Subject: Robot arm for our rented machine-tending cells

We rent out cells that load and unload machine tools. They stay our property, our fitters look after them, and we pay for every repair. For the next series we need a six-axis industrial robot arm, 1,500 a year, that runs from the control cabinets we already have. An arm without cabinet should cost us no more than EUR 14,000.

It has to carry 12 kg, gripper included, and its wrist centre must reach 1,420 mm from the column's axis. The load can put 20 N m on the fourth and fifth axes and 8 N m on the tool axis. We need 200 degrees a second on the first three axes, 300 on the wrist axes, and at least 300 degrees of sweep round the column. It should return to a point within 0.1 mm either way. Our hoists limit it to 150 kg.

Hoses and leads to the gripper, a bundle 35 mm thick, are what we replace most, because machine doors catch them. They must be guarded from the elbow to the tool.

The arm bolts to flat steel plates with four M16 screws on a 250 mm square. Our gripper adapters centre on a 70 mm outside diameter and have eight M4 screws on a 56 mm circle and a 4 mm dowel. The cabinet gives 200 V three-phase, 1 kW on average, through one size 16 B rectangular connector.

The air carries coolant mist, so motors, plugs and gears need IP54. The arm must stay where it is when the power fails, and must still know its position after a weekend unplugged. If a wrong program drives an axis into its end, that should cost us a small part and not a housing.

---

**What 12 kg at 1,420 mm asks**

The worst static case is the arm stretched level. The load sits 20 N m / 118 N = 170 mm beyond the wrist centre, so it puts 12 × 9.81 × 1.44 = 170 N m on the shoulder. The links beyond the shoulder, estimated at 49 kg, add about 320 N m. The other cases are J1 starting and stopping with the arm stretched, and a run into an end stop.

**Layout**

1. **Link lengths.** J2 stands 150 mm ahead of J1, the lower arm is 600, and the forearm runs 640 forward and 200 up from J3. Reach is 150 + 600 + √(640² + 200²) = 1,420 mm.

2. **J3's motor rides on the elbow.** A linkage would keep it at the shoulder. The motor weighs about 3.5 kg, so that saves only 3.5 × 9.81 × 0.6 = 21 N m of 490, and adds rods and bearings to service.

3. **The gripper's lines run inside.** An outside hose loop is what the doors catch now. A 50 mm conduit therefore runs through a hollow J4 to the tilt head, and the lines leave through the 50 mm bore of the tool flange. The conduit is 43.4 mm clear inside.

4. **The wrist motors lie beside the passage.** Motors behind the elbow would need two more hollow shafts, with their bearings, round the passage. J5's and J6's motors lie in a beam on the forearm's right instead. The price is that their four leads must cross J4. They bow in an 8 mm gap between a standing sleeve (bore 69) and the conduit's bush (53 outside).

**Six drives**

5. **Cycloidal reducers on J1 to J3.** A planetary gearhead with 3 arcminutes of play would let the wrist centre move 1.1 mm at 1,270 mm from the shoulder.

6. **Three motor sizes for six axes.** J1 and J2 share one and J4 to J6 another, which serves the price and our customer's stock of spares.

| Axis | Needed, N m | Rated / peak, N m | Speed, °/s |
|---|---|---|---|
| J1 | acceleration only | 634 / 1,225 | 230 |
| J2 | 490 | 573 / 1,029 | 225 |
| J3 | about 185 | 258 / 612 | 230 |
| J4 | about 26 | 55 / 80 | 430 |
| J5 | about 22 | 38 / 55 | 430 |
| J6 | 8 | 19 / 28 | 630 |

7. **J1's motor stands off the axis.** On the axis it would block the harness. A 21:79 gear pair drives a hollow reducer, and a steel pipe of 44 mm bore takes the harness through it.

8. **J2 and J3 are driven on their axes.** Twelve M8 screws hold J2's carrier by friction: 12 × 27 kN × 0.15 × 42 mm = 2,040 N m against 1,029. J3's twelve M6 hold 12 × 15 kN × 0.15 × 33 mm = 890 N m against 612.

9. **Gears in oil for the wrist.** Belts would stretch and need tensioning. Each wrist axis has a spur stage and a hypoid set, 71:1 on J4 and 53:1 on J5 and J6. A mitre pair turns the last corner to the flange. Its shims set about 2 arcminutes of play, or 0.06 mm at 100 mm from the axis. Crossed-roller bearings carry J4, J5 and J6, one each.

**Castings and their walls**

10. **Ductile iron for base and turret.** Both take the blow of J1's hard stop, and neither is lifted by J2.

11. **Cast aluminium A356 from the lower arm outward.** The lower arm is a closed box 56 mm deep, with broad walls of 16 and flanks of 12. I use it unaged, so the walls are thick. J1's 1,225 N m bends it sideways with about 33 MPa across the holes (section modulus 37,600 mm³). The holes' edges see about 2.3 times that, or 76 MPa if the whole torque reaches them, so the walls or rims there must grow.

**The harness through J1**

12. **A slack loop in the base.** J1 turns 171° to each stop. Over the 282 mm straight run alone that is 606° per metre, and torsion-rated cable allows 360. A half turn and a bow below the pipe bring the free length to 530 mm, and the twist to 323° per metre.

**Crashes, power cuts and repairs**

13. **A pin that bends.** J1's 20 mm stop pin hangs from the turret and meets a lug on the base. The drive's peak puts 1,225 / 0.126 = 9.7 kN on it, and it bends at about 20 kN. One set screw holds it. With the turret turned a quarter, it drops out beside the base. J2 and J3 stop on polyurethane buffers. J4 to J6 have no mechanical stops and rely on the controller's limits.

14. **Brakes and memory.** Every motor has a spring-applied brake. Four C cells behind a cap on the base keep the encoders' turn counts, and witness marks on each axis show its zero.

**Making**

- *Base, turret, lower arm, elbow casing, forearm, side cover, wrist gearbox and its cover, tilt housing:* sand cast, then milled. At 1,500 a year patterns are affordable, and a sand core can form closed boxes. This asks for draft and 3 mm of stock on most machined faces. The lower arm's three holes also hold its core.
- *Spindle, tool flange, hubs, shafts, bearing rings, sleeve, pins:* turned, mostly from C45; bearing seats and seal tracks ground. *Conduit bush and wear ring:* turned from 6061 and PTFE.
- *Spur gears:* hobbed in 16MnCr5, case-hardened, ground in the bore. *Mitre gears:* milled in steel of 450 HB, so no quench distorts them.
- *Motor plates, rear cover, J6 bracket:* milled from 6061.
- *Sheet covers, guards, harness brackets:* laser-cut steel, folded where needed, with bends of one thickness inside.
- *Encoder caps:* injection moulded. *Encoder boards:* etched and populated. *Mitre and J5 ring shims, J3's screw ring:* laser-cut flat.
- *Bought:* motors, reducers, hypoid sets, bearings, seals, conduit, plugs, cable and cells.

**Assembly and service**

1. Bolt J1's reducer into the turret; add stop pin, pipe and base.
2. Clamp the harness to its hanger on the bench, draw it up the pipe and clamp it to the turret's post. Plug shells are closed afterwards.
3. Fit J1's motor, then the lower arm with both its reducers, then J2's motor.
4. Build the elbow with the forearm on the bench, mount it, and add J3's motor.
5. Fit J6's motor, the wrist and the tilt head, setting the hypoid and mitre meshes with shims.
6. Fit the connector plate, lay the leads, close the forearm's covers, thread the conduit, close the other covers and record the zeros.

J2's and J3's motors carry both the brake and the reducer's input gear, so the arm must be propped before either comes off. A prop can slip, so a 14 mm pin also locks each joint. It goes in from the motors' side, through an ear on the turret or the elbow casing and 22 mm into the lower arm's stop lug, with J2 at −45° and J3 at 15°. J2's 490 N m put 490 / 0.108 = 4.5 kN on its pin, which is 29 MPa of shear, and 15 MPa on average on the lug's hole. J3's 185 N m put 185 / 0.087 = 2.1 kN on the other. That leaves room for what stronger castings will add. Two pins of hardened steel, 130 mm long and with pull rings, come with each arm. An axis whose motor has failed is hoisted to its hole with the brake released; one that has jammed elsewhere stays slung from the hoist.

**Check against the brief**

- Reach 1,420 mm: met.
- 12 kg: holding torque to be worked out again with the stronger castings; as drawn it is met, 490 of 573 N m. That rating is for 5 rpm; at 15 rpm it is 412, so constant fast work at full stretch shortens J2's life. That life is to be worked out for the cells' cycle and tested; if it falls short, J2 needs a larger reducer.
- Wrist loads of 20 and 8 N m: met for the drives' rated torque, with about 26 of 55 N m on J4, 22 of 38 on J5 and 8 of 19 on J6; the life of gears and bearings is to be tested.
- 200 and 300°/s: met, at least 225 on J1 to J3 and 430 on J4 to J6. J6's motor also makes up for J5's turning; 300 + 300 is within its 677°/s, but both axes cannot always run at their full ratings together.
- Sweep of 300°: met, 340° within the controller's limits.
- ±0.1 mm: to be tested.
- 150 kg: to be weighed with the stronger castings and wrist stops; as drawn, estimated at 130 to 136 kg.
- 35 mm bundle, guarded: met for room, 43.4 mm clear; the twist of the lines inside, the conduit's bends at J5's ends and its wear are to be tested.
- Floor, gripper and connector patterns: met, with four 18 mm holes on a 250 mm square, a 70 mm flange with eight M4 on 56 mm and a 4 mm dowel, and a size 16 B inlet.
- Existing cabinets, 1 kW on average: the motors are made for 200 V; running them from these cabinets is to be tested.
- IP54: to be tested. Base, forearm and junction box are open and drain.
- Holding without power, position kept: to be tested. The brakes' torque is still to be specified; J2's must hold 490 / 105 = 4.7 N m.
- Only a small part lost at an axis's end: to be tested on J1 to J3, once the energy of a full-speed run has been worked out for pin, buffers and lugs; missed on J4 to J6, where nothing but the controller's limits protects leads and castings. Each of the three needs a replaceable stop that gives way before gears and castings do, at a load still to be worked out. Fixed stops would cost J4 and J6 some sweep, which now exceeds a full turn.
- EUR 14,000: not costed; suppliers' prices at 1,500 a year must be added up before release. Shared motors, sand castings and sheet covers serve it.

Weak spots, of which I accept only the last:

- Estimated stress peaks in the unaged castings come close to their fatigue strength of about 50 MPa, and at the lower arm's holes may pass it. The controller must hold J1 to about 1,000 N m while the arm is drawn in; the model still allows 1,225. A crack could drop the arm on someone, so the castings must grow thicker or rounder at those peaks until a fatigue calculation and a load test show the margin usual for castings. That adds to the weight and to J2's 490 N m.
- The shortest harness strand twists about 348° per metre of the allowed 360, and only if the twist spreads evenly. This stays open until a twisting test shows it; otherwise the slack loop must be longer.
- Picking shims takes skilled time.

The model below still lacks the wrist axes' stops and the stronger castings. I will not release it for the series until both are in.

design.py (build123d, millimetres) builds the pieces and their assembly, and ends with product, the parts list, where each made piece names the folder of its shop programs. Its other words: bodies: what moves as one, the first standing still; joins: how the copies of a body hold; joints: a tree, each at 0 in the pose drawn; stops: copies that meet at the end of a range; couples: gears, screws, belts and cables; cables: drawn only; order: each copy with the way it comes from, and how far; show: about six seconds of the product at work; stands: false if it is held, hung or bolted down; mounted: what a wall, door or bench holds; yearly: how many are made in a year; spec: the ratings, loads, sizes and flows of such a product; drives: what moves each axis; tools: tool points with their payload. Part 1 of 6:

FILE: design.py
"""Six-axis handling robot with a hollow wrist: 12 kg, 1420 mm reach.

Each link is drawn in its own frame: x forward, y to the motors' side, z up,
with the lower arm upright and the forearm level.
"""

import math
from collections import namedtuple
from contextlib import contextmanager
from functools import cache

from build123d import *


# ---------------------------------------------------------------- axes and pose
SHOULDER_X, SHOULDER_Z = 150, 450
ARM_LENGTH = 600
ELBOW_RISE = 200
WRIST_X = 640
FLANGE_X = 100
ARM_LEAN, FOREARM_PITCH, WRIST_PITCH = -46, 33, 30  # forward and downward are positive

# ---------------------------------------------------------------- shop sizes
STOCK = 3  # on cast faces that are machined
LEAD_IN, FLARE = 0.5, math.tan(math.radians(30))
DRAFT = math.tan(math.radians(1.2))
LARGE_PRESS = 0.08  # interference of a mitre gear on its shaft
TIGHT, EASY = 0.01, 0.02  # interference of a bearing's ring, and the play of one that slides in a G6 bore
SLIP = 0.04  # play of a pilot, taken off the shaft
PIN_PRESS, LIGHT_PRESS = 0.04, 0.02  # of a pin in a casting, and of a hub that is pulled for service
DIAMOND_LAND, DIAMOND_WIDTH = 0.2, 0.75  # of a diamond pin's head, as shares of its diameter
DIAMOND_HEAD = {(3, 8): 3.5, (5, 16): 8, (5, 24): 16, (6, 16): 8}  # the head's length, by the pin's diameter and length
DIAMOND_SHANK = {3: 3, 5: 5, 6: 4}  # by the head's diameter: the carriers' pins stand in through holes, so they have a shoulder
NIP = 0.2  # gap under a clamp, so that its screws squeeze the bearing's ring
GEAR_NIP = 0.03  # the same under the thin J5 ring gear, which its screws then seat flat on the hub
SHIM = 0.5  # nominal; each is picked to set its mesh
MARK_WIDTH, MARK_DEPTH = 2.5, 0.8  # of the witness marks that line up at each axis's zero
PITCH = {2.5: 0.45, 3: 0.5, 4: 0.7, 5: 0.8, 6: 1, 8: 1.25, 10: 1.5}
CLEAR = {2.5: 2.7, 3: 3.4, 4: 4.5, 5: 5.5, 6: 6.6, 8: 9, 10: 11, 16: 18}
HEAD = {2.5: (4.5, 2), 3: (5.5, 2.5), 4: (7, 3), 5: (8.5, 4), 6: (10, 5), 8: (13, 6), 10: (16, 8)}  # ISO 4762: head, key
KEY = {10: (3, 1.4), 14: (5, 2.3), 19: (6, 2.8)}  # DIN 6885 by shaft: width, depth in the hub
CORD, GROOVE_WIDTH, GROOVE_DEPTH = 2, 2.8, 1.6  # O-rings
THIN_CORD, PILOT_GROOVE_WIDTH, PILOT_GROOVE_DEPTH = 1.5, 2, 1.2  # O-rings on the wrist's pilots
CLIP_D, CLIP_WALL, CLIP_SCREW, GROMMET_D = 22, 2.8, 21, 12  # each clip closes on its sleeved bundle
LARGE_CLIP_D, LARGE_CLIP_SCREW, CLIP_FOOT, CLIP_WIDTH = 26, 21, 2, 14
SMALL_CLIP_D, SMALL_CLIP_SCREW = 12, 14
GUIDE_D, GUIDE_SCREW, PIPE_SLEEVE_D, PIPE_SLEEVE_Z = 35, 26, 30, 120  # the strands lie loose in the sleeve, which turns freely in the guide
WRIST_POWER_D, SIGNAL_D = 5.6, 4  # leads
THIN_SHEET, SHEET, THICK_SHEET, PLATE = 1.5, 2, 3, 4  # bent with an inside radius of one thickness

# ---------------------------------------------------------------- end stops
J1_STOPS, J2_STOPS, J3_STOPS = (-171, 171), (-93, 163), (-183, 88)  # 1, 3 and 3 degrees beyond the controller's limits
STOP_PIN_D, STOP_PIN_X, STOP_PIN_LENGTH, STOP_SOCKET = 20, -126, 100, 36  # J1's pin bends in a crash, and is then replaced
STOP_TIP_D, STOP_TIP = 14, 10  # the short tip leaves room for a wide lug
BUFFER_D, BUFFER_LENGTH, BUFFER_Y, BUFFER_BOSS_D, BUFFER_SOCKET = 44, 16, -62, 40, 30
J2_BUFFER_R, J3_BUFFER_R = 105, 91
LUG_Y, J2_LUG_SPREAD, J3_LUG_SPREAD = -64, 24, 31  # the lower arm's lugs that meet the buffers: top, and half angles at the root
LUG_DRAFT = 0.9  # what each flank has lost where it meets a buffer
LOCK_D, LOCK_Y, LOCK_DEPTH = 14, -60, 23  # holes for the pins that lock J2 and J3 while a motor is off; the pins come with the arm and are not drawn
J2_LOCK_R, J3_LOCK_R, J2_LOCK_POSE, J3_LOCK_POSE = 108, 87, -45, 15  # the joints' angles at which the holes meet

# ---------------------------------------------------------------- base
FOOT, FOOT_THICK, FOOT_BOLTS = 283, 18, 250
BASE_HEIGHT, BASE_WALL = 210, 10
BASE_NOSE_X, BASE_LOW_R, BASE_TOP_R = 30, 134, 107
BASE_BACK_X = -102
BASE_SEAT_Z = 216
PILOT_DEPTH = 3  # of reducer carriers and motor spigots
PIPE_D, PIPE_BORE, PIPE_FLANGE_D, PIPE_FLANGE, PIPE_LENGTH = 50, 44, 68, 4, 138
LEDGE_Z, STOP_X, STOP_HALF, STOP_Z = 213, (114, 136), 12, 224  # a lug on the ledge, for the turret's stop pin
CEILING_Z, HANGER_DROP, HANGER_SCREWS, HANGER_TOE = 194, 40, [(43, -7), (43, 7)], 51
HANGER_EDGE, WING_LENGTH, WING_DROPS = -16, 60, (18, 48)  # the hanger's wing carries the base's clip
LOOP_X, LOOP_Z, LOOP_BOW_R, LOOP_LEAN, LOOP_CREST_R = 100, 77, 100, 45, 35  # J1's slack loop: the far end of its half turn, the bow up to the leaning clip
PANEL_WIDTH, PANEL_HEIGHT, PANEL_Z = 152, 180, 115
INLET_AT, BATTERY_AT, AIR_IN_AT, EARTH_AT = (34, 14), (-27, 34), (-40, -52), (22, -62)  # on the panel

# ---------------------------------------------------------------- turret
DECK_Z, DECK_R, DECK_TOP_R, DECK_RIM_Z, DECK_CROWN_Z = 279, 136, 119, 328, 342
J1_MOTOR_Y, J1_MOTOR_Z = 100, 347
UPRIGHT_Y, J2_MOTOR_Y = -38, -14
HOOD_WALL = 8
HOOD = [(72, 286, 2), (157, 282, 14), (229, 385, 22), (229, 511, 16), (209, 531, 16), (92, 531, 16), (72, 511, 16)]  # x, z, radius
HOOD_RIM = [(74, 275), (50, 388), (34, 470), (36, 540)]  # y, z
DECK_PAD_X, DECK_PAD_Y, DECK_PAD_Z = 53, 138, 291
DECK_CLIP = (0, -96, 331)
POST_SEAT_Z, POST_RISE = 350, 16  # of the clip over the cable pipe
TAIL_X, TAIL_Y, TAIL_Z = -144, (-30, 50), 321
EYEBOLTS, EYEBOLT_Z, REAR_EYEBOLT, EYEBOLT_ROOM, EYEBOLT_THREAD = [(156, -24), (184, -24)], 534, (-122, 36), 48, 19  # for DIN 580 M10: collar 25, eye 45, shank 17
SHROUD_Z, SHROUD_X, SHROUD_Y = 490, (-64, 28), (-54, 26)
SHROUD_SLOPE, SHROUD_SLANT, SHROUD_LEG, SHROUD_SCREWS = 72, 70, 76, 40
SHROUD_CLIP, SHROUD_CLIP_TURN = (-29, -21), 127
J1_MODULE, J1_PINION_TEETH, J1_WHEEL_TEETH = 2, 21, 79
J1_WHEEL_Z, J1_WHEEL_WIDTH, J1_WHEEL_BORE, J1_WHEEL_PCD = 290, 14, 66, 78
J1_BEARING, J1_BEARING_Z, J1_SEAL = (60, 78, 10), 311, (50, 72, 8)
J1_END_PLAY = 0.3  # over the centre gear's upper bearing, whose outer ring floats
J1_SEAL_SEAT_Z = J1_BEARING_Z + J1_BEARING[2] + J1_END_PLAY

# ---------------------------------------------------------------- lower arm
ARM_HUB_R, ARM_HALF, ARM_HEAD_R = 83, 56, 70
ARM_FACE_Y, ARM_INNER_Y, ARM_PARTING_Y, ARM_OUTER_Y = -86, -116, -123, -172
ARM_WAIST, ARM_KNEES = (205, 478), (160, 500)  # where the flanks and the outer face run straight
ARM_WALL, ARM_FLANK_WALL, ARM_RIM, ARM_RIM_D, ARM_RIM_FOOT_D = 16, 12, 4, 66, 86  # each hole has a rim inside both broad walls
ARM_HOLES, ARM_HOLE_D, ARM_HOLE_FLARE, ARM_CORE_D = (160, 300, 440), 36, 5, 31  # milled and flared to 42, so that their edges lie deep and have no cast skin
ARM_COVER_Y, ARM_COVER_HALF, ARM_COVER_Z = -199, 38, (170, 540)
ARM_CLIP_Y, ARM_CLIPS = ARM_OUTER_Y + 1.5, (258, 385)
ARM_POSTS = [(x, z) for x in (-28, 28) for z in (228, 480)]

# ---------------------------------------------------------------- elbow
CASING_BACK, CASING_CREASE, CASING_FRONT = 78, 141, 184
CASING_HALF, CASING_FLAT, CASING_NOSE_HALF, CASING_NOSE_FLAT = 87, 36, 70, 29
CASING_PAD_Z, CASING_PAD_Y = 291, 96
CASING_MOUTH, REAR_COVER, REAR_COVER_PCD = 140, 8, 158
GLASS_AT = (123, 94, 226)
CHEEK_Y, CHEEK_R, J3_MOTOR_Y = -48, 66, -24
WEB, WEB_Y = [(30, -52, 0), (104, 8, 12), (104, 45, 40), (122, 60, 0), (122, 70, 0), (30, 70, 0)], -26.5  # x, z, radius, and its inner face: it sweeps from the cheek into the gear case
COVE, COVE_X = [(-30, 46, 0), (J3_MOTOR_Y - 1, 46, 0), (J3_MOTOR_Y - 1, 58, 13), (20, 62, 0), (20, 70, 0), (-30, 70, 0)], (-48, 48)  # y, z, radius: it blends the cheek into the shelf
RIB, RIB_X = [(-30, -27, 0), (-10, -16, 15), (-10, 70, 0), (-30, 70, 0)], (47.5, 60)  # y, z, radius: it stands on the cheek between the two motors
BUTTRESS, BUTTRESS_Z = (80, 124, -44, -10, 8), (96, 140)  # limits in x and y, radius: it widens the neck over the web
GEAR_CASE_Z, MOTOR_PLATE = 62, 8
GEAR_CASE = [(54, -47, 6), (122, -47, 8), (134, -36, 8), (178, -36, 10), (178, 44, 12), (141, 78, 12), (54, 78, 6)]
J4_PLATE = [(56, -5, 4), (74, -15, 8), (120, -15, 10), (134, -33, 8), (176, -33, 8), (176, 43, 10), (140, 76, 10), (56, 76, 5)]
J4_PLATE_SCREWS = [(63, 69), (136, 69), (169, 39), (169, -26), (139, -26), (84, -9.5)]
J4_PINION_AT = (111, 26)
J4_BEARING, J4_BEARING_X, J4_SEAL, J4_REAR_SEAL = (90, 115, 13), 151, (90, 110, 12), (75, 95, 10)
J4_RING_PCD, J4_RING_D, J4_RING = 125, 135, 6
SPINDLE_BORE, SPINDLE_PCD, SPINDLE_SCREW_X = 72, 81, 133
SLEEVE_X, SLEEVE_BORE, SLEEVE_TRACK_X, SLEEVE_FLANGE_D, SLEEVE_FLANGE, SLEEVE_PCD = (68, 186), 69, 123, 100, 3, 90
SPINDLE_NOSE_X, SPINDLE_O_RING, SPINDLE_O_RING_X = 143, 89, 146.5  # it keeps the oil out of the hollow shaft
BUSH_D, BUSH_SEAT_D, BUSH_PASSAGE, BUSH_COLLAR_X, BUSH_FLAT_R, BUSH_FLAT_ANGLE, BUSH_DIMPLE, BUSH_PLAY = 53, 68.5, 64, (187, 203), 27, 125, 2, 0.1
TIE_X, TIE_WIDTH, TIE_THICK = 171, 4.8, 1.3
J4_LEADS = {"J5 encoder": (SIGNAL_D, -8), "J5 power": (WRIST_POWER_D, -3), "J6 power": (WRIST_POWER_D, 3), "J6 encoder": (SIGNAL_D, 8)}  # diameter, and place side by side on the bush
GUARD_X, GUARD_Y, GUARD_Z = 118, (-48, 92), (-61, -10)
GUARD_SCREWS = [(63, 78), (100, 78)]
SHELF_CLIP, BOX_HOLE_AT = (-20, -25, 76), (112, 97, 116)
TOOL_SOCKET_AT, AIR_OUT_AT = (120, 27), (102, -3)
SOCKET_FLANGE_PCD, TIE_HOLE_AT, SPARE_HOLES = 39, (80, 40), [(58, 20), (58, 12)]
BOX_X, BOX_Z, BOX_DEPTH = (90, 173), (91, 162), 50
BOX_PLATE_SCREWS, BOX_SCREWS = [(91, 175), (91, 225)], [(98, 154), (165, 99)]

# ---------------------------------------------------------------- forearm
BEAM_HALF = 50
ROOT_X, ROOT_INNER_X, MOUTH_X, BEAM_FLANGE_X, BEAM_END_X = 185, 208, 390, 477, 500
BEAM_INNER_Y, TROUGH_Y, BEAM_OUTER_Y = -15, -32, -120
SEAM_Y, SEAM_ANGLE, SEAM_LENGTH = -50, 8.5, 302  # the side cover's joint face, from the root
BAY_HALF, MOTOR_ROOM = 38, 1.5  # as cored, and what is milled free round the wrist motors
COVER_SCREWS = [(u, v) for u in (48, 118, 188, 268) for v in (-44, 44)]
MOUTH_R, TUBE_WALL = 20, 5  # the tube's upper and lower walls run out into the beam with this radius
TROUGH_X, TROUGH_SCREWS_X, TROUGH_SCREW_Z = (406, 494), (414, 460), 42
J6_MOTOR_X, J6_MOTOR_AT, BRACKET_Y, BRACKET_SCREWS = 338, (-49.5, -7.5), -62, [(356, -31), (356, 31)]
CONDUIT_D, CONDUIT_ROOT_D, CONDUIT_PITCH, CONDUIT_WALL, CONDUIT_Y = 50, 45, 4, 0.8, 10
WEAR_RING_D, WEAR_RING_BORE, WEAR_RING_PLAY, WEAR_RING_SLIT = 60, 46.4, 0.15, 0.2  # its two halves reach into one groove of the conduit, which swivels in them
CONDUIT_FEED, CONDUIT_OVERLAP = 130, 12  # how far it slides through its bush as J5 bends fully, and what then stays in
CUFF, CONDUIT_BEND = 3, (128, 48)  # the wear ring's width, and from where to where behind this it bends with J5

# ---------------------------------------------------------------- wrist
NOSE_R, GEARBOX_INNER_Y, GEARBOX_OUTER_Y, GEARBOX_NOTCH_X = 51, -66, -110, 585
GEARBOX_EAR_X, GEARBOX_BORE = 518, 85
WRIST_SCREWS = [(y, z) for y in (-22, -34) for z in (-44, 44)]
OUTER_SCREWS, OUTER_SCREW_X, SCREW_POCKET_Z = [(-110, 43), (-110, -43)], 488, 38.5  # put in from behind
BEAM_CORNER_Y, GEARBOX_CORNER_Y = -115, -101  # the outer corners swell toward the joint to take those screws
WRIST_PLATE_SCREWS, SUNK_HEAD = [(-115.5, 17), (-66, 40), (-48, 16), (-42, -31), (-74, -45)], 3.2
WRIST_DOWELS = [(-52, 44), (-52, -44)]  # a round dowel and a diamond pin
WRIST_COVER, WRIST_COVER_PCD = 14, 93
# The two hypoid sets are staggered, so that each pinion clears the other's ring by 4.7, against teeth 3 high
J5_PINION_AT, J6_PINION_AT = (-92.5, 27), (-97, -23)
HYPOID_RING_D, HYPOID_HEAD_R, HYPOID_FACE = 82, 6, 6.2  # the last from a pinion's axis to its ring
Hypoid = namedtuple("Hypoid", "shoulder neck head tip")  # from the motor's face: the housing's shoulder, the neck's end, and the head's two ends
J4_HYPOID, J5_HYPOID, J6_HYPOID = Hypoid(70, 85, 88, 109), Hypoid(78, 99, 108.5, 125.5), Hypoid(78, 99, 106, 123)
J4_HYPOID_RATIO, WRIST_HYPOID_RATIO = 60, 45
J5_MOTOR_Y = -85
SPUR_MODULE, PINION_TEETH, WHEEL_TEETH, IDLER_TEETH, SPUR_FLOOR = 1, 22, 26, 28, 31
RING_NUT_D, RING_NUT_PITCH, RING_NUT_Z = 36, 1.5, (30, 36)  # clamps a pinion's bearing cups
MITRE_MODULE, MITRE_TEETH, MITRE_FACE, MITRE_BORE, MITRE_HUB_D, MITRE_SEAT = 3, 27, 7, 56, 66, 58
J5_BEARING, J5_BEARING_Y, J5_SEAL, J5_RING_PCD = (70, 90, 10), -70, (75, 85, 7), 45
J5_CLAMP_Y, J5_CLAMP_D, J5_CLAMP_PCD, SUNK_BUTTON = -62, 104, 96, 1.8
J6_BEARING, J6_SEAL, J6_REAR_SEAL = (60, 76, 8), (65, 75, 8), (55, 63, 5)
TILT_FACE_Y, TILT_FACE_X, TILT_LID, TILT_BORE, TILT_FLOOR = -54, 55, 29, 86, 33
MITRE_ROOM_Y, MITRE_TOE_ROOM, TILT_PILOT = -36.5, 82, 5
TILT_FLANGE_D, TILT_PCD, TILT_SCREW_ANGLES = 105, 97, (66, 114, 156, 204, 246, 294)
J6_BODY_D, J6_CAP_X, J6_CAP_PCD = 89, (76, 87), 82.5
TOOL_D, TOOL_BORE, TOOL_PCD, TOOL_PIN = 70, 50, 56, 4  # the hollow wrist's own pattern, 8 x M4, to which stock ISO 9409-1 adapters are drilled
CLAMP_X, CLAMP_D, CLAMP_PCD, CLAMP_THICK = 26, 84, 75, 4
TILT_LAND_X, TILT_BOSSES, TILT_PLUG_AT = 24, [(-11, 46), (-11, -46)], (-47, 47)
J6_VENT_ANGLE, NIPPLE_ANGLE, NIPPLE_Z = 110, -33.75, 26

# ---------------------------------------------------------------- bought units
BALL_BEARING = {"688": (8, 16, 5), "6800": (10, 19, 5), "6901": (12, 24, 6), "6902": (15, 28, 7)}
PINION_BEARING, CUP_WIDTH, CONE_WIDTH, CUP_ABUTMENT, CONE_ABUTMENT = (15, 35, 11.75), 10, 11, 32, 19  # 30202
WAVE_WASHER, WAVE_HEIGHT = (23, 27.6, 0.3), 1.4  # 3.4 high when free, 40 N as fitted
DRIVE_SEAL, DRIVE_BEARING_Z = (10, 14, 3), 3.5
Plug = namedtuple("Plug", "name thread grip nut_d nut body_d height outlet")
# Each kind of plug has a thread of its own, so that no power or brake lead fits an encoder
POWER_PLUG = Plug("Power plug", 28, 10, 35, 22, 28, 38, 42)
MIDDLE_POWER_PLUG = Plug("Middle power plug", 18, 7, 24, 11, 17, 20, 26)
SMALL_POWER_PLUG = Plug("Small power plug", 12, 4, 16, 5.5, 10, 10, 16)
BRAKE_PLUG = Plug("Brake plug", 10, 6, 16, 10, 13, 20, 24)
SIGNAL_PLUG = Plug("Signal plug", 14, 7, 20, 12, 16, 21, 26)
MINI_PLUG = Plug("Mini plug", 8, 4, 11, 5, 8, 9, 14)
Cap = namedtuple("Cap", "name flange body top waist height screw_r notch notch_height")
LARGE_CAP, SMALL_CAP = Cap("Encoder cap", 89, 86, 77, 73, 28, 41, 20, 20), Cap("Small encoder cap", 59, 46, 44, 46, 17, 26.3, 12, 11)  # the domes lean over 3 degrees, as the mould shuts on them at the notch
CAP_WALL, CAP_FLANGE, CAP_RIB, CAP_CORNER_PCD, CAP_CORNER_ANGLE = 2, 3, 19, 87, 67.5
BOARD_D, BOARD_THICK, BOARD_SCREWS, BOARD_POST = 39, 1.6, 30, 6
Motor = namedtuple("Motor", "name size flange length plate pilot pcd screw shaft_d shaft cap power signal")
LARGE_MOTOR = Motor("Large motor", 130, 22, 165, 10, 110, 145, 8, 19, 55, LARGE_CAP, POWER_PLUG, SIGNAL_PLUG)
MIDDLE_MOTOR = Motor("Middle motor", 89, 12, 118, 10, 80, 100, 6, 14, 32, LARGE_CAP, MIDDLE_POWER_PLUG, SIGNAL_PLUG)
SMALL_MOTOR = Motor("Small motor", 60, 9, 90, 7, 50, 70, 5, 10, 30, SMALL_CAP, SMALL_POWER_PLUG, MINI_PLUG)
BRAKE_SOCKET_Z, POWER_SOCKET_BACK = 40, 22
# Reducers are measured from the carrier's face
Reducer = namedtuple("Reducer", "name carrier_d length bore case_d case_end flange_d flange case_pcd case_screw case_angles carrier_pcd carrier_screw crank_r post_d sun_d ratio")
J1_REDUCER = Reducer("J1 reducer", 160, 59, 54, 176, 70, 222, (7, 66), 203, 8, [a * 22.5 for a in range(16) if a != 4], 128, 10, 57, 30, 70, 27.7)
J2_REDUCER = Reducer("J2 reducer", 110, 61, 32, 133, 65, 160, (33, 51), 149, 6, [a * 22.5 for a in range(16)], 84, 8, 34, 26, 20, 105)
J3_REDUCER = Reducer("J3 reducer", 90, 53, 24, 108, 55, 134, (26, 41), 124, 5, [a * 30 + 15 for a in range(12)], 66, 6, 27, 20, 16, 129)
REDUCER_PINS, MAIN_BEARING_Z, DISC_Z, DISC_THICK = 40, (11, 42), (22, 32), 9

# ---------------------------------------------------------------- directions, planes and patterns
FRONT, BACK, LEFT, RIGHT, UP, DOWN = (Vector(v) for v in [(1, 0, 0), (-1, 0, 0), (0, 1, 0), (0, -1, 0), (0, 0, 1), (0, 0, -1)])
FLIP = Rot(180, 0, 0)


def at_x(x):
    """Sketch plane with y across and z up."""
    return Plane.YZ.offset(x)


def at_y(y):
    """Sketch plane with x across and z up."""
    return Plane.XZ.offset(-y)


def at_z(z):
    return Plane.XY.offset(z)


def spot(point, way, across=None):
    """A frame at the point whose z runs that way."""
    way = Vector(way)
    across = across or (LEFT if abs(way.X) > 0.9 else FRONT - way * way.X)
    return Location(Plane(point, across, way))


def spaced(count, first=0):
    return [first + k * 360 / count for k in range(count)]


def polar(r, angle):
    return r * math.cos(math.radians(angle)), r * math.sin(math.radians(angle))


def circle_of(d, angles, centre=(0, 0)):
    return [(centre[0] + u, centre[1] + v) for u, v in (polar(d / 2, a) for a in angles)]


def on(plane, *pairs):
    """Sketch points as points of the piece."""
    return [plane.from_local_coords(p) for p in pairs]


def heading(a, b):
    return math.degrees(math.atan2(b[1] - a[1], b[0] - a[0]))


def oblong(u0, u1, v0, v1, r=0):
    return [(u0, v0, r), (u1, v0, r), (u1, v1, r), (u0, v1, r)]


def octagon(half, flat=None, r=0, centre=(0, 0)):
    flat = flat or half * math.tan(math.pi / 8)
    points = [(half, -flat), (half, flat), (flat, half), (-flat, half), (-half, flat), (-half, -flat), (-flat, -half), (flat, -half)]
    return [(centre[0] + u, centre[1] + v, r) for u, v in points]


def both_sides(upper):
    """An outline that is symmetric about v = 0, from its upper half."""
    return upper + [(u, -v, r) for u, v, r in reversed(upper) if v]


# ---------------------------------------------------------------- sketches and features
def outline(corners, inset=0):
    """A sketch through corners (u, v, radius), drawn in by the inset."""
    points = [Vector(u, v) for u, v, _ in corners]
    sense = math.copysign(1, sum(a.cross(b).Z for a, b in zip(points, points[1:] + points[:1])))
    arcs = []
    for before, point, after, (*_, r) in zip(points[-1:] + points, points, points[1:] + points[:1], corners):
        a, b = (before - point).normalized(), (after - point).normalized()
        half, middle, convex = math.radians(a.get_angle(b)) / 2, (a + b).normalized(), math.copysign(1, b.cross(a).Z * sense)
        point += middle * (convex * inset / math.sin(half))
        r = r and max(r - convex * inset, 0.5)
        arcs.append((point + a * (r / math.tan(half)), point + middle * (r / math.sin(half) - r), point + b * (r / math.tan(half))))
    return joined(arcs)


def belt(circles, inset=0):
    """A sketch wrapped anticlockwise round circles (u, v, radius); a negative radius is hollow."""
    circles = [(Vector(u, v), r - inset) for u, v, r in circles]
    normals = [heading(tuple(a), tuple(b)) - math.degrees(math.acos((ra - rb) / (b - a).length)) for (a, ra), (b, rb) in zip(circles, circles[1:] + circles[:1])]
    arcs = []
    for (centre, r), start, end in zip(circles, normals[-1:] + normals, normals):
        sweep = (end - start) % 360 if r > 0 else -((start - end) % 360)
        arcs.append([centre + Vector(polar(r, start + sweep * share)) for share in (0, 0.5, 1)])
    return joined(arcs)


def joined(arcs):
    edges = []
    for arc, following in zip(arcs, arcs[1:] + arcs[:1]):
        if (arc[2] - arc[0]).length > 1e-6:
            edges.append(Edge.make_three_point_arc(*arc))
        edges.append(Edge.make_line(arc[2], following[0]))
    return Face(Wire(edges))


def disc(d, centre=(0, 0)):
    return Face(Wire.make_circle(d / 2, Plane((*centre, 0))))


def half_section(points):
    """The (r, z) sketch of a round piece."""
    return Face(Wire.make_polygon([(r, 0, z) for r, z in points]))


def pad(at, sketch, start, end, mode=Mode.ADD):
    way = at(end).origin - at(start).origin
    extrude(at(start) * sketch, way.length, way.normalized(), mode=mode)


def blend(at, rows, mode=Mode.ADD):
    """A ruled loft through rows of (level, sketch)."""
    loft([at(level) * sketch for level, sketch in rows], ruled=True, mode=mode)


def drafted(at, corners, start, end, edge=0, mode=Mode.ADD):
    """A pad that narrows from start to end by the draft, with its far edge eased."""
    inset, back = abs(end - start) * DRAFT, math.copysign(edge, end - start)
    rows = [(start, 0), (end - back, inset), (end - 0.3 * back, inset + 0.3 * edge), (end, inset + edge)] if edge else [(start, 0), (end, inset)]
    blend(at, [(level, outline(corners, by)) for level, by in rows], mode)


def boss(at, centres, d, start, end, mode=Mode.ADD):
    """Round bosses with draft, d across at their ends."""
    for centre in centres:
        blend(at, [(start, disc(d + 3 * DRAFT * abs(end - start), centre)), (end, disc(d, centre))], mode)


# Round cuts have their mouths at the points and are entered from the given way.
Bore = namedtuple("Bore", "kind name points way d depth pitch", defaults=[0])
# A milled face lies in its plane; what stands over its outline is cut away, up to the rise.
Flat = namedtuple("Flat", "name plane way corners rise")


def tapped(name, points, way, d, depth, pitch=0, through=False):
    return Bore("tap through" if through else "tap", name, points, way, d, depth, pitch or PITCH[d])


def drilled(name, points, way, d, depth):
    return Bore("drill", name, points, way, d, depth)


def reamed(name, points, way, d, depth):
    return Bore("ream", name, points, way, d, depth)


def sunk(name, floors, way, d, rise):
    """Counterbores and spot faces, given by their floors."""
    return Bore("sink", name, [p + way * rise for p in floors], way, d, rise)


def seat(name, points, way, d, depth):
    """An H7 bore with a lead-in."""
    return Bore("seat", name, points, way, d, depth)


def bearing_seat(points, way, size):
    """Takes the outer ring with a light press."""
    return seat("bearing seat", points, way, size[1] - TIGHT, size[2])


def room(name, points, way, d, depth):
    return Bore("room", name, points, way, d, depth)


def flared(name, throats, way, d, rise):
    """A 60 degree mouth, given by where it meets its hole."""
    return Bore("flare", name, [p + way * rise for p in throats], way, d, rise)


def zero_mark(point, way, along, length):
    """An engraved line about a point of a face that looks that way."""
    return Flat("zero mark", Plane(Vector(point) - way * MARK_DEPTH, along, way), way, oblong(-length / 2, length / 2, -MARK_WIDTH / 2, MARK_WIDTH / 2, 1.2), 2 * MARK_DEPTH)


def pinion_housing(face, centre, hypoid, hole):
    """The ring nut's thread, the cups' bore and shoulder, and the neck's hole, from a motor's face."""
    def at(z):
        return on(face.offset(z), centre)
    way, end, relief = -face.z_dir, RING_NUT_Z[1] + 2 * RING_NUT_PITCH, hypoid.shoulder + 3
    return [seat("cup bore", at(SPUR_FLOOR), way, PINION_BEARING[1], hypoid.shoulder - SPUR_FLOOR),
            Bore("thread", "ring nut's thread", at(SPUR_FLOOR), way, RING_NUT_D, end - SPUR_FLOOR, RING_NUT_PITCH),
            room("cage room", at(hypoid.shoulder), way, CUP_ABUTMENT, relief - hypoid.shoulder),
            drilled("neck hole", at(relief), way, CONE_ABUTMENT + 1, hole - relief)]


def drill_point(r):
    return r * math.tan(math.radians(20))


def bore_profile(cut):
    r, depth = cut.d / 2, cut.depth
    if cut.kind in ("tap", "ream"):
        core, deep = (r - cut.pitch / 2, depth + 2 * cut.pitch) if cut.pitch else (r - 0.1, depth + 1)
        return [(0, 0), (r, 0), (r, -depth), (core, -depth), (core, -deep), (0, -deep - drill_point(core))]
    if cut.kind == "flare":
        return [(0, 0), (r + depth * FLARE, 0), (r - FLARE, -depth - 1), (0, -depth - 1)]
    if cut.kind == "seat":
        return [(0, 0), (r + LEAD_IN, 0), (r, -LEAD_IN), (r, -depth), (0, -depth)]
    return [(0, 0), (r, 0), (r, -depth), (0, -depth - (drill_point(r) if cut.kind == "drill" else 0))]


def machine(cuts):
    """Takes the milled faces, then the bores, out of the part in hand."""
    for cut in cuts:
        if isinstance(cut, Flat):
            extrude(cut.plane * outline(cut.corners), cut.rise, cut.way, mode=Mode.SUBTRACT)
    for kinds in (("seat", "room"), ("sink", "thread", "flare"), ("drill", "ream", "tap", "tap through")):
        tools = [spot(point, cut.way) * Solid.revolve(half_section(bore_profile(cut)), 360, Axis.Z)
                 for cut in cuts if isinstance(cut, Bore) and cut.kind in kinds for point in cut.points]
        if tools:
            add(tools, mode=Mode.SUBTRACT)


def thread(start, way, d, length, pitch, male=False):
    return {"male": male, "d": d, "pitch": pitch, "from": list(Vector(start)), "to": list(Vector(start) + way * length)}


def threads(cuts):
    return [thread(point, -cut.way, cut.d, cut.depth, cut.pitch) for cut in cuts if isinstance(cut, Bore) and cut.pitch for point in cut.points]


# A turned piece: from z = start, steps of (diameter, up to z) outside and inside; an O-ring's groove is given by its pilot's diameter and its middle.
Round = namedtuple("Round", "start outside inside cuts chamfer groove", defaults=[(), (), LEAD_IN, None])


def stepped(start, steps, side, chamfer):
    """One flank of a turned piece as (r, z), each proud corner chamfered; side is 1 outside, -1 inside."""
    points = []
    for k, (d, end) in enumerate(steps):
        ends = []
        for other in (k - 1, k + 1):
            drop = side * (d - steps[other][0]) / 2 if 0 <= other < len(steps) else chamfer
            ends.append(0 if drop <= 0 or not d or not chamfer else drop if drop < chamfer + 0.4 else chamfer)
        first, last = (size and max(size, chamfer) for size in ends)
        points += [(d / 2 - side * ends[0], start), (d / 2, start + first), (d / 2, end - last), (d / 2 - side * ends[1], end)]
        start = end
    return [p for p, before in zip(points, [(-1, 0)] + points) if math.dist(p, before) > 1e-6]


def flanks(shape):
    inside = shape.inside or [(0, shape.outside[-1][1])]
    return stepped(shape.start, shape.outside, 1, shape.chamfer), stepped(shape.start, inside, -1, shape.chamfer)


def turn(shape):
    outside, inside = flanks(shape)
    revolve(half_section(outside + inside[::-1]), Axis.Z)
    if shape.groove:
        d, z = shape.groove
        pad(at_z, disc(d + 1) - disc(d - 2 * PILOT_GROOVE_DEPTH), z - PILOT_GROOVE_WIDTH / 2, z + PILOT_GROOVE_WIDTH / 2, Mode.SUBTRACT)


def revolved(outside, inside, cuts=()):
    """A turned piece with tapers, from its flanks as (r, z)."""
    with BuildPart() as piece:
        revolve(half_section(outside + inside[::-1]), Axis.Z)
        machine(cuts)
    return piece.part


def turned(shape):
    with BuildPart() as piece:
        turn(shape)
        machine(shape.cuts)
    return piece.part


# A sheet piece: its flat face with holes (u, v, d) and windows, and folds on edges a to b of that face, anticlockwise.
Blank = namedtuple("Blank", "thickness corners holes folds windows cuts", defaults=[(), (), (), ()])
Fold = namedtuple("Fold", "a b legs")
Leg = namedtuple("Leg", "angle length holes inset notch", defaults=[(), 0, ()])  # a positive angle folds up; the inset narrows it at both ends


def folded(blank):
    t = blank.thickness
    with BuildPart() as piece:
        pad(at_z, outline(blank.corners), 0, t)
        for sketch in [disc(d, (u, v)) for u, v, d in blank.holes] + [outline(window) for window in blank.windows]:
            pad(at_z, sketch, 0, t, Mode.SUBTRACT)
        for a, b, legs in blank.folds:
            half = math.dist(a, b) / 2
            frame = Pos((Vector(a) + Vector(b)) / 2) * Rot(0, 0, heading(a, b) - 90)
            for angle, length, holes, inset, notch in legs:
                half -= inset
                hinge = Pos(0, 0, 2 * t if angle > 0 else -t)
                axis = Axis(hinge.position, RIGHT if angle > 0 else LEFT).located(frame)
                add(Solid.revolve(frame * (at_x(0) * outline(oblong(-half, half, 0, t))), abs(angle), axis))
                frame = frame * hinge * Rot(0, -angle, 0) * hinge.inverse()
                extrude(frame * outline(oblong(0, length, -half, half)), t)
                for u, v, d in holes:
                    extrude(frame * disc(d, (u, v)), t, mode=Mode.SUBTRACT)
                if notch:
                    extrude(frame * outline(notch), t, mode=Mode.SUBTRACT)
                frame = frame * Pos(length, 0, 0)
        machine(blank.cuts)
    return piece.part


BACKLASH, MITRE_BACKLASH = 0.06, 0.004  # in modules, on each wheel; the mitre pair turns the flange directly, and is shimmed to 2 minutes of arc


def half_tooth(module, teeth, r, backlash=BACKLASH):
    """Half the angle that a 20 degree involute tooth covers at radius r, in radians."""
    base, pressure = module * teeth / 2 * math.cos(math.radians(20)), math.radians(20)
    roll = math.acos(min(base / r, 1))
    return (math.pi / 2 - backlash) / teeth + math.tan(pressure) - pressure - math.tan(roll) + roll


def gear_sketch(module, teeth):
    """Involute teeth, the first on +x."""
    root, tip = module * (teeth / 2 - 1.25), module * (teeth / 2 + 1)
    radii = [root + (tip - root) * k / 5 for k in range(6)]
    sides = [[Vector(polar(r, middle + side * math.degrees(half_tooth(module, teeth, r)))) for r in radii[::-side]] for middle in spaced(teeth) for side in (-1, 1)]
    edges = []
    for flank, following in zip(sides, sides[1:] + sides[:1]):
        edges += [Edge.make_spline(flank), Edge.make_line(flank[-1], following[0])]
    return Face(Wire(edges))


def keyway(bore, start, end):
    width, depth = KEY[bore]
    pad(at_z, outline(oblong(0, bore / 2 + depth, -width / 2, width / 2)), start, end, Mode.SUBTRACT)


def fitted_key(shaft, start, end):
    width, depth = KEY[shaft]
    pad(at_z, outline(oblong(0, shaft / 2 + depth - 0.2, -width / 2, width / 2)), start, end)


# ================================================================ base
CENTRE = (0, 0)
J1_CARRIER_Z = BASE_SEAT_Z - PILOT_DEPTH
FLOOR_BOLTS = [(x * FOOT_BOLTS / 2, y * FOOT_BOLTS / 2) for x in (-1, 1) for y in (-1, 1)]
PANEL_SCREWS = [(u, v) for u in (-70, 70) for v in (-83, 0, 83)]
BASE_WINDOW = oblong(-62, 62, 42, 186, 10)


def carrier_screws(reducer, centre=CENTRE):
    return circle_of(reducer.carrier_pcd, spaced(12, 15), centre)


def carrier_pin(reducer, centre=CENTRE):
    """The pilot centres a carrier, one diamond pin clocks it, and its screws carry the torque by friction"""
    return circle_of(reducer.carrier_pcd, [90], centre)[0]


def case_screws(reducer, centre=CENTRE):
    return circle_of(reducer.case_pcd, reducer.case_angles, centre)


BASE_CUTS = [
    Flat("sole", at_z(0), DOWN, oblong(-180, 180, -180, 180), 6),
    Flat("relief between the feet", at_z(5), DOWN, oblong(-52, 48, -190, 190), 5),
    drilled("floor bolt holes", on(at_z(0), *FLOOR_BOLTS), DOWN, CLEAR[16], FOOT_THICK + 2),
    drilled("carrier screw holes", on(at_z(J1_CARRIER_Z), *carrier_screws(J1_REDUCER)), UP, CLEAR[10], 24),
    sunk("carrier screw seats", on(at_z(CEILING_Z), *carrier_screws(J1_REDUCER)), DOWN, 18, 4),
    Flat("hanger seat", at_z(CEILING_Z), DOWN, oblong(16, 56, -20, 20, 9.5), 4),
    Flat("top", at_z(BASE_SEAT_Z), UP, oblong(-140, 110, -140, 140), 6),
    Flat("stop lug", at_z(STOP_Z), UP, oblong(100, 160, -40, 40), 4),
    zero_mark((-STOP_PIN_X, 0, STOP_Z), UP, FRONT, 16),
    seat("carrier pilot", on(at_z(BASE_SEAT_Z), CENTRE), UP, J1_REDUCER.carrier_d, PILOT_DEPTH),
    seat("pipe seat", on(at_z(J1_CARRIER_Z), CENTRE), UP, PIPE_FLANGE_D, PIPE_FLANGE),
    drilled("ways for the tap", on(at_z(J1_CARRIER_Z), *HANGER_SCREWS), UP, CLEAR[4], J1_CARRIER_Z - CEILING_Z - 10),
    tapped("hanger screws", on(at_z(CEILING_Z + 10), *HANGER_SCREWS), UP, 4, 10, through=True),
    sunk("floor bolt seats", on(at_z(FOOT_THICK - 2), *FLOOR_BOLTS), UP, 30, 4),
    Flat("panel face", at_x(BASE_BACK_X), BACK, oblong(-84, 84, -30, 240), 8),
    tapped("panel screws", on(at_x(BASE_BACK_X), *[(u, PANEL_Z + v) for u, v in PANEL_SCREWS]), BACK, 5, 9),
]


def base_section(z, inset=0):
    r = BASE_LOW_R + (BASE_TOP_R - BASE_LOW_R) * z / BASE_HEIGHT
    corner_x = BASE_BACK_X + 27 + z * DRAFT
    return z, belt([(BASE_NOSE_X, 0, r), (corner_x, r - 26, 26), (corner_x, 26 - r, 26)], inset)


def base_front(inset=0):
    """Trims the flared body to the foot's front edge."""
    x = FOOT / 2 - inset
    pad(at_y, outline([(x + 10 * DRAFT, -10, 0), (200, -10, 0), (200, 220, 0), (x - 220 * DRAFT, 220, 0)]), -150, 150, Mode.SUBTRACT)


@cache
def base_skin():
    edge = FOOT / 2
    foot = both_sides([(edge + 4, 126, 6), (130, edge + 1, 12), (72, edge + 1, 14), (46, 124, 4), (-50, 124, 4), (-76, edge + 1, 14),
                       (-130, edge + 1, 12), (-edge - 1, 130, 12), (-edge - 1, 98, 12), (-118, 87, 10), (-90, 87, 2)])
    lug = [(100, 6), (LEDGE_Z - 0.5, 3), (LEDGE_Z + 0.7, 1.3), (LEDGE_Z + 2, 0.6), (STOP_Z + STOCK, 0)]  # height and spread: its rib, its fillet and its flank
    with BuildPart() as flare:
        blend(at_z, [base_section(FOOT_THICK + rise, -spread) for rise, spread in ((-1, 11), (2, 4.5), (6, 1.5), (14, -0.5))])
        drafted(at_z, foot, -100, 40, mode=Mode.INTERSECT)
    with BuildPart() as skin:
        blend(at_z, [base_section(-STOCK), base_section(BASE_HEIGHT)])
        fillet(skin.edges().group_by(Axis.Z)[-1], 5)
        drafted(at_z, foot, -STOCK, FOOT_THICK, edge=2)
        add(flare.part)
        drafted(at_z, both_sides([(140, 0, 110), (122, 48, 8), (100, 52, 4)]), BASE_HEIGHT - 6, LEDGE_Z, edge=1)
        blend(at_z, [(z, outline(oblong(*STOP_X, -STOP_HALF, STOP_HALF, 4), -spread)) for z, spread in lug])
        drafted(at_z, both_sides([(STOP_X[0] + 5, STOP_HALF - 1, 2), (84, 2 * STOP_HALF, 2)]), BASE_HEIGHT - 1, BASE_SEAT_Z + 2)  # ties the lug to the seat
        base_front()
        boss(at_z, [CENTRE], 180, BASE_HEIGHT - 1, BASE_SEAT_Z + STOCK)
        drafted(at_z, oblong(BASE_BACK_X - 7, -70, -82, 82, 6), -STOCK, 207)
    return skin.part


@cache
def base_room():
    with BuildPart() as hollow:
        blend(at_z, [base_section(-STOCK, BASE_WALL), base_section(192, BASE_WALL)])
        fillet(hollow.edges().group_by(Axis.Z)[-1], 8)
        base_front(BASE_WALL)
        pad(at_x, outline(BASE_WINDOW), BASE_BACK_X - 8, -70)
        pad(at_z, disc(56), 190, BASE_SEAT_Z + STOCK)
    return hollow.part


def casting(skin, hollow, cuts):
    with BuildPart() as piece:
        add(skin)
        if hollow is not None:
            add(hollow, mode=Mode.SUBTRACT)
        machine(cuts)
    return piece.part


def make_base():
    return casting(base_skin(), base_room(), BASE_CUTS)


INLET_SCREWS = [(u * 32 / 2, v * 103 / 2) for u in (-1, 1) for v in (-1, 1)]  # size 16 B housing
BATTERY_SCREWS, HOLDER_SCREWS = [(0, -34), (0, 34)], [(-20, -34), (20, 34)]


def shifted(points, by):
    return [(u + by[0], v + by[1], *rest) for u, v, *rest in points]


CONNECTOR_PLATE = Blank(
    PLATE, oblong(-PANEL_WIDTH / 2, PANEL_WIDTH / 2, -PANEL_HEIGHT / 2, PANEL_HEIGHT / 2, 5),
    holes=[(*p, CLEAR[5]) for p in PANEL_SCREWS] + [(*AIR_IN_AT, 14.5)],
    windows=[shifted(oblong(-17.5, 17.5, -43, 43, 2), INLET_AT), shifted(oblong(-29.5, 29.5, -29.5, 29.5, 10), BATTERY_AT)],
    cuts=[tapped("inlet and battery screws", on(at_z(PLATE), *shifted(INLET_SCREWS, INLET_AT), *shifted(BATTERY_SCREWS + HOLDER_SCREWS, BATTERY_AT)), UP, 4, PLATE, through=True),
          tapped("earth screw", on(at_z(PLATE), EARTH_AT), UP, 4, PLATE, through=True)])

def make_connector_plate():
    return folded(CONNECTOR_PLATE)


# J1 twists the harness from the clip on the turret's post, down the pipe and round a slack loop in the base, to the clip on the hanger's wing.
# Between them the guide on the hanger keeps it clear of the pipe, and does not grip it
HANGER_X, POST_X = GUIDE_D / 2 + CLIP_WALL, LARGE_CLIP_D / 2 + CLIP_WALL
LOOP_AT = (LOOP_X, HANGER_EDGE - 2 * PLATE - POST_X)


def bent(place, r, angle):
    """Where a run along z leads when it bends toward x; a negative angle goes back along it."""
    return place * Pos(r, 0, 0) * Rot(0, angle, 0) * Pos(-r, 0, 0)


LOOP_TURN = [bent(Pos(0, 0, LOOP_Z) * Rot(0, 0, heading(CENTRE, LOOP_AT)), math.hypot(*LOOP_AT) / 2, -angle) for angle in (180, 135, 90, 45)]
LOOP_MOUTH = bent(spot((*LOOP_AT, LOOP_Z), DOWN, BACK), LOOP_BOW_R, -LOOP_LEAN)
WING_CLIP = LOOP_MOUTH * spot((0, POST_X, -CLIP_WIDTH / 2), RIGHT, BACK)


def clip_bracket(x, reach, screw, d):
    """An angle whose face stands at x from the axis, and whose clip so far from the seat of its foot."""
    heel = x + 2 * PLATE
    foot = Leg(90, HANGER_TOE - heel, [(u - heel, v, CLEAR[4]) for u, v in HANGER_SCREWS])
    return Blank(PLATE, oblong(HANGER_EDGE, screw + 8, -reach - 9, -2 * PLATE), folds=[Fold((15, -2 * PLATE), (-15, -2 * PLATE), [foot])],
                 cuts=[tapped("clip screw", on(at_z(PLATE), (screw, -reach)), UP, d, PLATE, through=True)])


def with_wing(bracket):
    x, y, z = (WING_CLIP * Pos(LARGE_CLIP_SCREW, 0)).position
    wing = Fold(*[(HANGER_EDGE, -drop) for drop in WING_DROPS], [Leg(90, WING_LENGTH)])
    screw = tapped("wing clip screw", [Vector(y, z - CEILING_Z, x - HANGER_X)], BACK, 4, PLATE, through=True)
    return bracket._replace(folds=[*bracket.folds, wing], cuts=[*bracket.cuts, screw])


HARNESS_HANGER = with_wing(clip_bracket(HANGER_X, HANGER_DROP, GUIDE_SCREW, 5))
HARNESS_POST = clip_bracket(POST_X, POST_RISE, LARGE_CLIP_SCREW, 4)


def make_harness_hanger():
    return folded(HARNESS_HANGER)


def make_harness_post():
    return folded(HARNESS_POST)


CABLE_PIPE = Round(0, [(PIPE_FLANGE_D - SLIP, PIPE_FLANGE), (PIPE_D, PIPE_LENGTH)], [(PIPE_BORE, PIPE_LENGTH)], chamfer=1)


def make_cable_pipe():
    return turned(CABLE_PIPE)


STOP_PIN_R = (STOP_PIN_D - SLIP) / 2
STOP_PIN = ([(STOP_TIP_D / 2 - LEAD_IN, 0), (STOP_TIP_D / 2, LEAD_IN), (STOP_TIP_D / 2, STOP_TIP), (STOP_PIN_R, STOP_TIP + 5), (STOP_PIN_R, STOP_PIN_LENGTH - LEAD_IN), (STOP_PIN_R - LEAD_IN, STOP_PIN_LENGTH)],
            [(0, 0), (0, STOP_PIN_LENGTH)])
BUFFER_PIN = Round(-BUFFER_SOCKET, [(STOP_PIN_D + PIN_PRESS, BUFFER_LENGTH), (30, BUFFER_LENGTH + 2.5)])
BUFFER = Round(0, [(BUFFER_D, BUFFER_LENGTH)], [(STOP_PIN_D + PIN_PRESS, BUFFER_LENGTH)])


def buffer_offset(r, spread):
    """The angle between a lug's middle and the buffer that it touches."""
    return spread + math.degrees(math.asin((BUFFER_D / 2 - LUG_DRAFT) / r))


def make_stop_pin():
    return revolved(*STOP_PIN)


def make_buffer_pin():
    return turned(BUFFER_PIN)


# ================================================================ turret
SHOULDER = (SHOULDER_X, SHOULDER_Z)
J1_MOTOR_AT = (0, J1_MOTOR_Y)
J2_CARRIER_Y = UPRIGHT_Y + PILOT_DEPTH
J2_SCREW_Y = J2_MOTOR_Y - 12
SHROUD_FOOT_X = SHROUD_X[0] - PLATE - polar(SHROUD_SLANT, SHROUD_SLOPE)[0]
SHROUD_FOOT_Z = SHROUD_Z - PLATE - polar(SHROUD_SLANT, SHROUD_SLOPE)[1] - SHROUD_LEG
SHROUD_FEET = circle_of(SHROUD_SCREWS, (0, 180), (sum(SHROUD_Y) / 2, SHROUD_FOOT_Z + 10))
J1_PLUG_AT = (0, 311)
J2_BUFFERS = circle_of(2 * J2_BUFFER_R, [90 - stop + side * buffer_offset(J2_BUFFER_R, J2_LUG_SPREAD) for stop, side in zip(J2_STOPS, (1, -1))], SHOULDER)
J2_LOCK = circle_of(2 * J2_LOCK_R, [90 - J2_LOCK_POSE], SHOULDER)[0]
STOP_SCREW_AT = Vector(TAIL_X + 2, 0, DECK_Z + STOP_SOCKET / 2)
J1_OUTLET, OIL_WAY = (-14, -130, 294), 6  # the way runs between two of the case's screws


def motor_screws(motor, centre=CENTRE):
    return circle_of(motor.pcd, spaced(4, 45), centre)


TURRET_CUTS = [
    Flat("reducer face", at_z(DECK_Z), DOWN, oblong(-180, 180, -180, 180), 9),
    seat("case pilot", on(at_z(DECK_Z), CENTRE), DOWN, J1_REDUCER.case_d, 5),
    room("gear room", on(at_z(DECK_Z + 5), CENTRE), DOWN, 170, J1_BEARING_Z - DECK_Z - 5),
    seat("bearing seat", on(at_z(J1_BEARING_Z), CENTRE), DOWN, J1_BEARING[1] + EASY, J1_BEARING[2] + J1_END_PLAY),
    seat("seal seat", on(at_z(J1_SEAL_SEAT_Z), CENTRE), DOWN, J1_SEAL[1], J1_SEAL[2] + 2),
    tapped("case screws", on(at_z(DECK_Z), *case_screws(J1_REDUCER)), DOWN, 8, 18),
    reamed("stop pin socket", on(at_z(DECK_Z), (STOP_PIN_X, 0)), DOWN, STOP_PIN_D, STOP_SOCKET),
    Flat("J1 motor face", at_z(J1_MOTOR_Z), UP, oblong(-100, 68, 18, 200, 9.5), 8),
    seat("J1 motor pilot", on(at_z(J1_MOTOR_Z), J1_MOTOR_AT), UP, LARGE_MOTOR.pilot, 5),
    sunk("pinion room", on(at_z(286), J1_MOTOR_AT), UP, 50, 56),
    tapped("J1 motor screws", on(at_z(J1_MOTOR_Z), *motor_screws(LARGE_MOTOR, J1_MOTOR_AT)), UP, 8, 15),
    Flat("clip seat", at_z(DECK_CLIP[2]), UP, oblong(-10, 10, DECK_CLIP[1] - 20, DECK_CLIP[1] + 31, 9.5), 5),
    tapped("clip screw", [Vector(DECK_CLIP) + LEFT * CLIP_SCREW], UP, 5, 10),
    Flat("harness post seat", at_z(POST_SEAT_Z), UP, oblong(-28, 28, -66, -20, 9.5), 4),
    tapped("harness post screws", on(at_z(POST_SEAT_Z), *[(y, -x) for x, y in HANGER_SCREWS]), UP, 4, 10),
    Flat("eyebolt pad", at_z(EYEBOLT_Z), UP, oblong(120, 220, -60, 20), 4),
    tapped("eyebolt holes", on(at_z(EYEBOLT_Z), *EYEBOLTS), UP, 10, EYEBOLT_THREAD),
    room("rear eyebolt seat", on(at_z(TAIL_Z + 12), REAR_EYEBOLT), UP, EYEBOLT_ROOM, 12),
    tapped("rear eyebolt hole", on(at_z(TAIL_Z), REAR_EYEBOLT), UP, 10, EYEBOLT_THREAD),
    Flat("J2 motor face", at_y(J2_MOTOR_Y), LEFT, octagon(67, 56, 10, SHOULDER), 6),
    seat("J2 motor pilot", on(at_y(J2_MOTOR_Y), SHOULDER), LEFT, LARGE_MOTOR.pilot, J2_MOTOR_Y - J2_SCREW_Y),
    room("input gear hole", on(at_y(J2_SCREW_Y), SHOULDER), LEFT, 36, 10),
    drilled("carrier screw holes", on(at_y(J2_SCREW_Y), *carrier_screws(J2_REDUCER, SHOULDER)), LEFT, CLEAR[8], 11),
    tapped("J2 motor screws", on(at_y(J2_MOTOR_Y), *motor_screws(LARGE_MOTOR, SHOULDER)), LEFT, 8, 15),
    sunk("grease plug seat", on(at_y(141), J1_PLUG_AT), LEFT, 18, 16),
    tapped("grease port", on(at_y(141), J1_PLUG_AT), LEFT, 10, 18, pitch=1, through=True),
    Flat("shroud lug", at_x(SHROUD_FOOT_X), BACK, oblong(-70, 42, SHROUD_FOOT_Z - 2, 390, 9.5), 5),
    tapped("shroud screws", on(at_x(SHROUD_FOOT_X), *SHROUD_FEET), BACK, 6, 12),
    sunk("set screw seat", [STOP_SCREW_AT], BACK, 10, 3),
    tapped("stop pin's set screw", [STOP_SCREW_AT], BACK, 6, 7, through=True),
    Flat("J2 reducer face", at_y(UPRIGHT_Y), RIGHT, octagon(74, None, 30, SHOULDER), 5),
    seat("carrier pilot", on(at_y(UPRIGHT_Y), SHOULDER), RIGHT, J2_REDUCER.carrier_d, PILOT_DEPTH),
    reamed("carrier pin", on(at_y(J2_CARRIER_Y), carrier_pin(J2_REDUCER, SHOULDER)), RIGHT, DIAMOND_SHANK[6], J2_SCREW_Y - J2_CARRIER_Y),
    Flat("buffer seats", at_y(BUFFER_Y), RIGHT, [(44, 372, 10), (92, 336, 10), (100, 329.5, 10), (145, 329.5, 10), (145, 410, 10), (44, 410, 10)], 4),
    reamed("buffer pin sockets", on(at_y(BUFFER_Y), *J2_BUFFERS), RIGHT, STOP_PIN_D, BUFFER_SOCKET),
    sunk("locking ear's face", on(at_y(LOCK_Y), J2_LOCK), RIGHT, 40, 4),
    reamed("locking pin hole", on(at_y(LOCK_Y), J2_LOCK), RIGHT, LOCK_D, J2_MOTOR_Y + 2 - LOCK_Y),
    zero_mark((226, UPRIGHT_Y + 0.5, SHOULDER_Z), RIGHT, FRONT, 10),
    sunk("grease outlet seat", [Vector(J1_OUTLET)], RIGHT, 20, 6),
    tapped("grease outlet", [Vector(J1_OUTLET)], RIGHT, 10, 10, pitch=1),
    drilled("grease way", [Vector(J1_OUTLET)], RIGHT, OIL_WAY, 48),
    *[cut for way in (LEFT, RIGHT) for places in [on(at_y(way.Y * DECK_PAD_Y), (-DECK_PAD_X, DECK_PAD_Z), (DECK_PAD_X, DECK_PAD_Z))]
      for cut in (sunk("transport bracket seats", places, way, 20, 3), tapped("transport bracket screws", places, way, 10, 16))],
]


@cache
def turret_hood():
    with BuildPart() as hood:
        drafted(at_y, HOOD, 0, UPRIGHT_Y + 1, edge=5)
        drafted(at_y, HOOD, 0, 80)
        # one block carries both buffers, each of which is struck toward the other
        block = [(*centre, BUFFER_BOSS_D / 2) for centre in J2_BUFFERS]
        blend(at_y, [(y, belt(block, -spread)) for y, spread in ((0, 5), (UPRIGHT_Y + 2, 4), (UPRIGHT_Y - 1, 1.8), (UPRIGHT_Y - 5, 0.6), (BUFFER_Y - STOCK, 0))])
        drafted(at_y, oblong(140, 200, 524, EYEBOLT_Z + STOCK, 3), 0, UPRIGHT_Y + 0.5)
        blend(at_y, [(J2_MOTOR_Y + STOCK, outline(HOOD, HOOD_WALL + 2)), (81, outline(HOOD, HOOD_WALL))], Mode.SUBTRACT)
        pad(at_x, outline([(y, z, 60 if 300 < z < 500 else 0) for y, z in HOOD_RIM] + [(100, 540, 0), (100, 275, 0)]), 60, 240, Mode.SUBTRACT)
        # the rear wall drops back to leave the J1 motor's seat open
        pad(at_z, outline([(60, 6, 0), (82, 6, 0), (102, 40, 0), (104, 90, 0), (60, 90, 0)]), 270, 540, Mode.SUBTRACT)
    return hood.part


@cache
def turret_skin():
    deck = [(0, DECK_Z - 8), (DECK_R - 1, DECK_Z - STOCK), (DECK_R, DECK_Z + 11), (DECK_R - 1, DECK_Z + 17), (DECK_TOP_R + 3, DECK_RIM_Z - 5),
            (DECK_TOP_R, DECK_RIM_Z - 1), (DECK_TOP_R - 4, DECK_RIM_Z + 1), (0, DECK_CROWN_Z)]
    with BuildPart() as pedestal:
        plan = [(-67, 33, 8), (67, 33, 8), (64, 166, 14), (-64, 166, 14)]
        pad(at_z, outline(plan), 296, 356)
        pad(at_x, outline([(20, 296, 0), (108, 298, 0), (142, 322, 10), (167, 330, 0), (167, J1_MOTOR_Z + 2, 0), (20, J1_MOTOR_Z + 5, 0)]), -70, 70, Mode.INTERSECT)
    with BuildPart() as skin:
        revolve(half_section(deck), Axis.Z)
        add(turret_hood())
        add(pedestal.part)
        drafted(at_y, [(42, 320, 5), (79, 320, 2), (79, 505, 2), (68, 505, 2)], 0, UPRIGHT_Y + 3, edge=3)
        boss(at_y, [SHOULDER], 126, UPRIGHT_Y + 4, UPRIGHT_Y - STOCK)
        # the ear for J2's locking pin, and the neck that ties it to the hood
        pad(at_y, belt([(*J2_LOCK, 16), (105, 495, 24)]), J2_MOTOR_Y - 1, UPRIGHT_Y + 2)
        boss(at_y, [J2_LOCK], 34, J2_MOTOR_Y + 1, LOCK_Y - STOCK)
        drafted(at_y, oblong(218, 232, 430, 454, 2), -24, UPRIGHT_Y + 0.5)  # carries J2's zero mark
        drafted(at_y, oblong(-18, 18, DECK_RIM_Z, POST_SEAT_Z + STOCK, 3), -30, -HANGER_TOE - 3)
        for y in TAIL_Y:
            drafted(at_y, oblong(TAIL_X, -100, DECK_Z - STOCK, TAIL_Z + STOCK, 4), 0, y, edge=2)
        for side in (1, -1):
            for x in (-DECK_PAD_X, DECK_PAD_X):
                drafted(at_y, oblong(x - 16, x + 16, DECK_Z - 2, 306, 7), side * 100, side * (DECK_PAD_Y + 1), edge=2)
            drafted(at_y, oblong(SHROUD_FOOT_X - STOCK, -72, 320, 364, 3), 0, -14 + side * 31)
        boss(at_y, [J1_PLUG_AT], 30, 115, 145)
    return skin.part


@cache
def turret_room():
    with BuildPart() as hollow:
        revolve(half_section([(0, 268), (82, 268), (81, J1_BEARING_Z - STOCK), (29, J1_BEARING_Z - STOCK), (28, 346), (0, 346)]), Axis.Z)
        blend(at_z, [(322, disc(56, J1_MOTOR_AT)), (337, disc(100, J1_MOTOR_AT)), (356, disc(102, J1_MOTOR_AT))])
        boss(at_y, [SHOULDER], 100, J2_MOTOR_Y + 6, J2_SCREW_Y + STOCK)
    return hollow.part


def make_turret():
    return casting(turret_skin(), turret_room(), TURRET_CUTS)
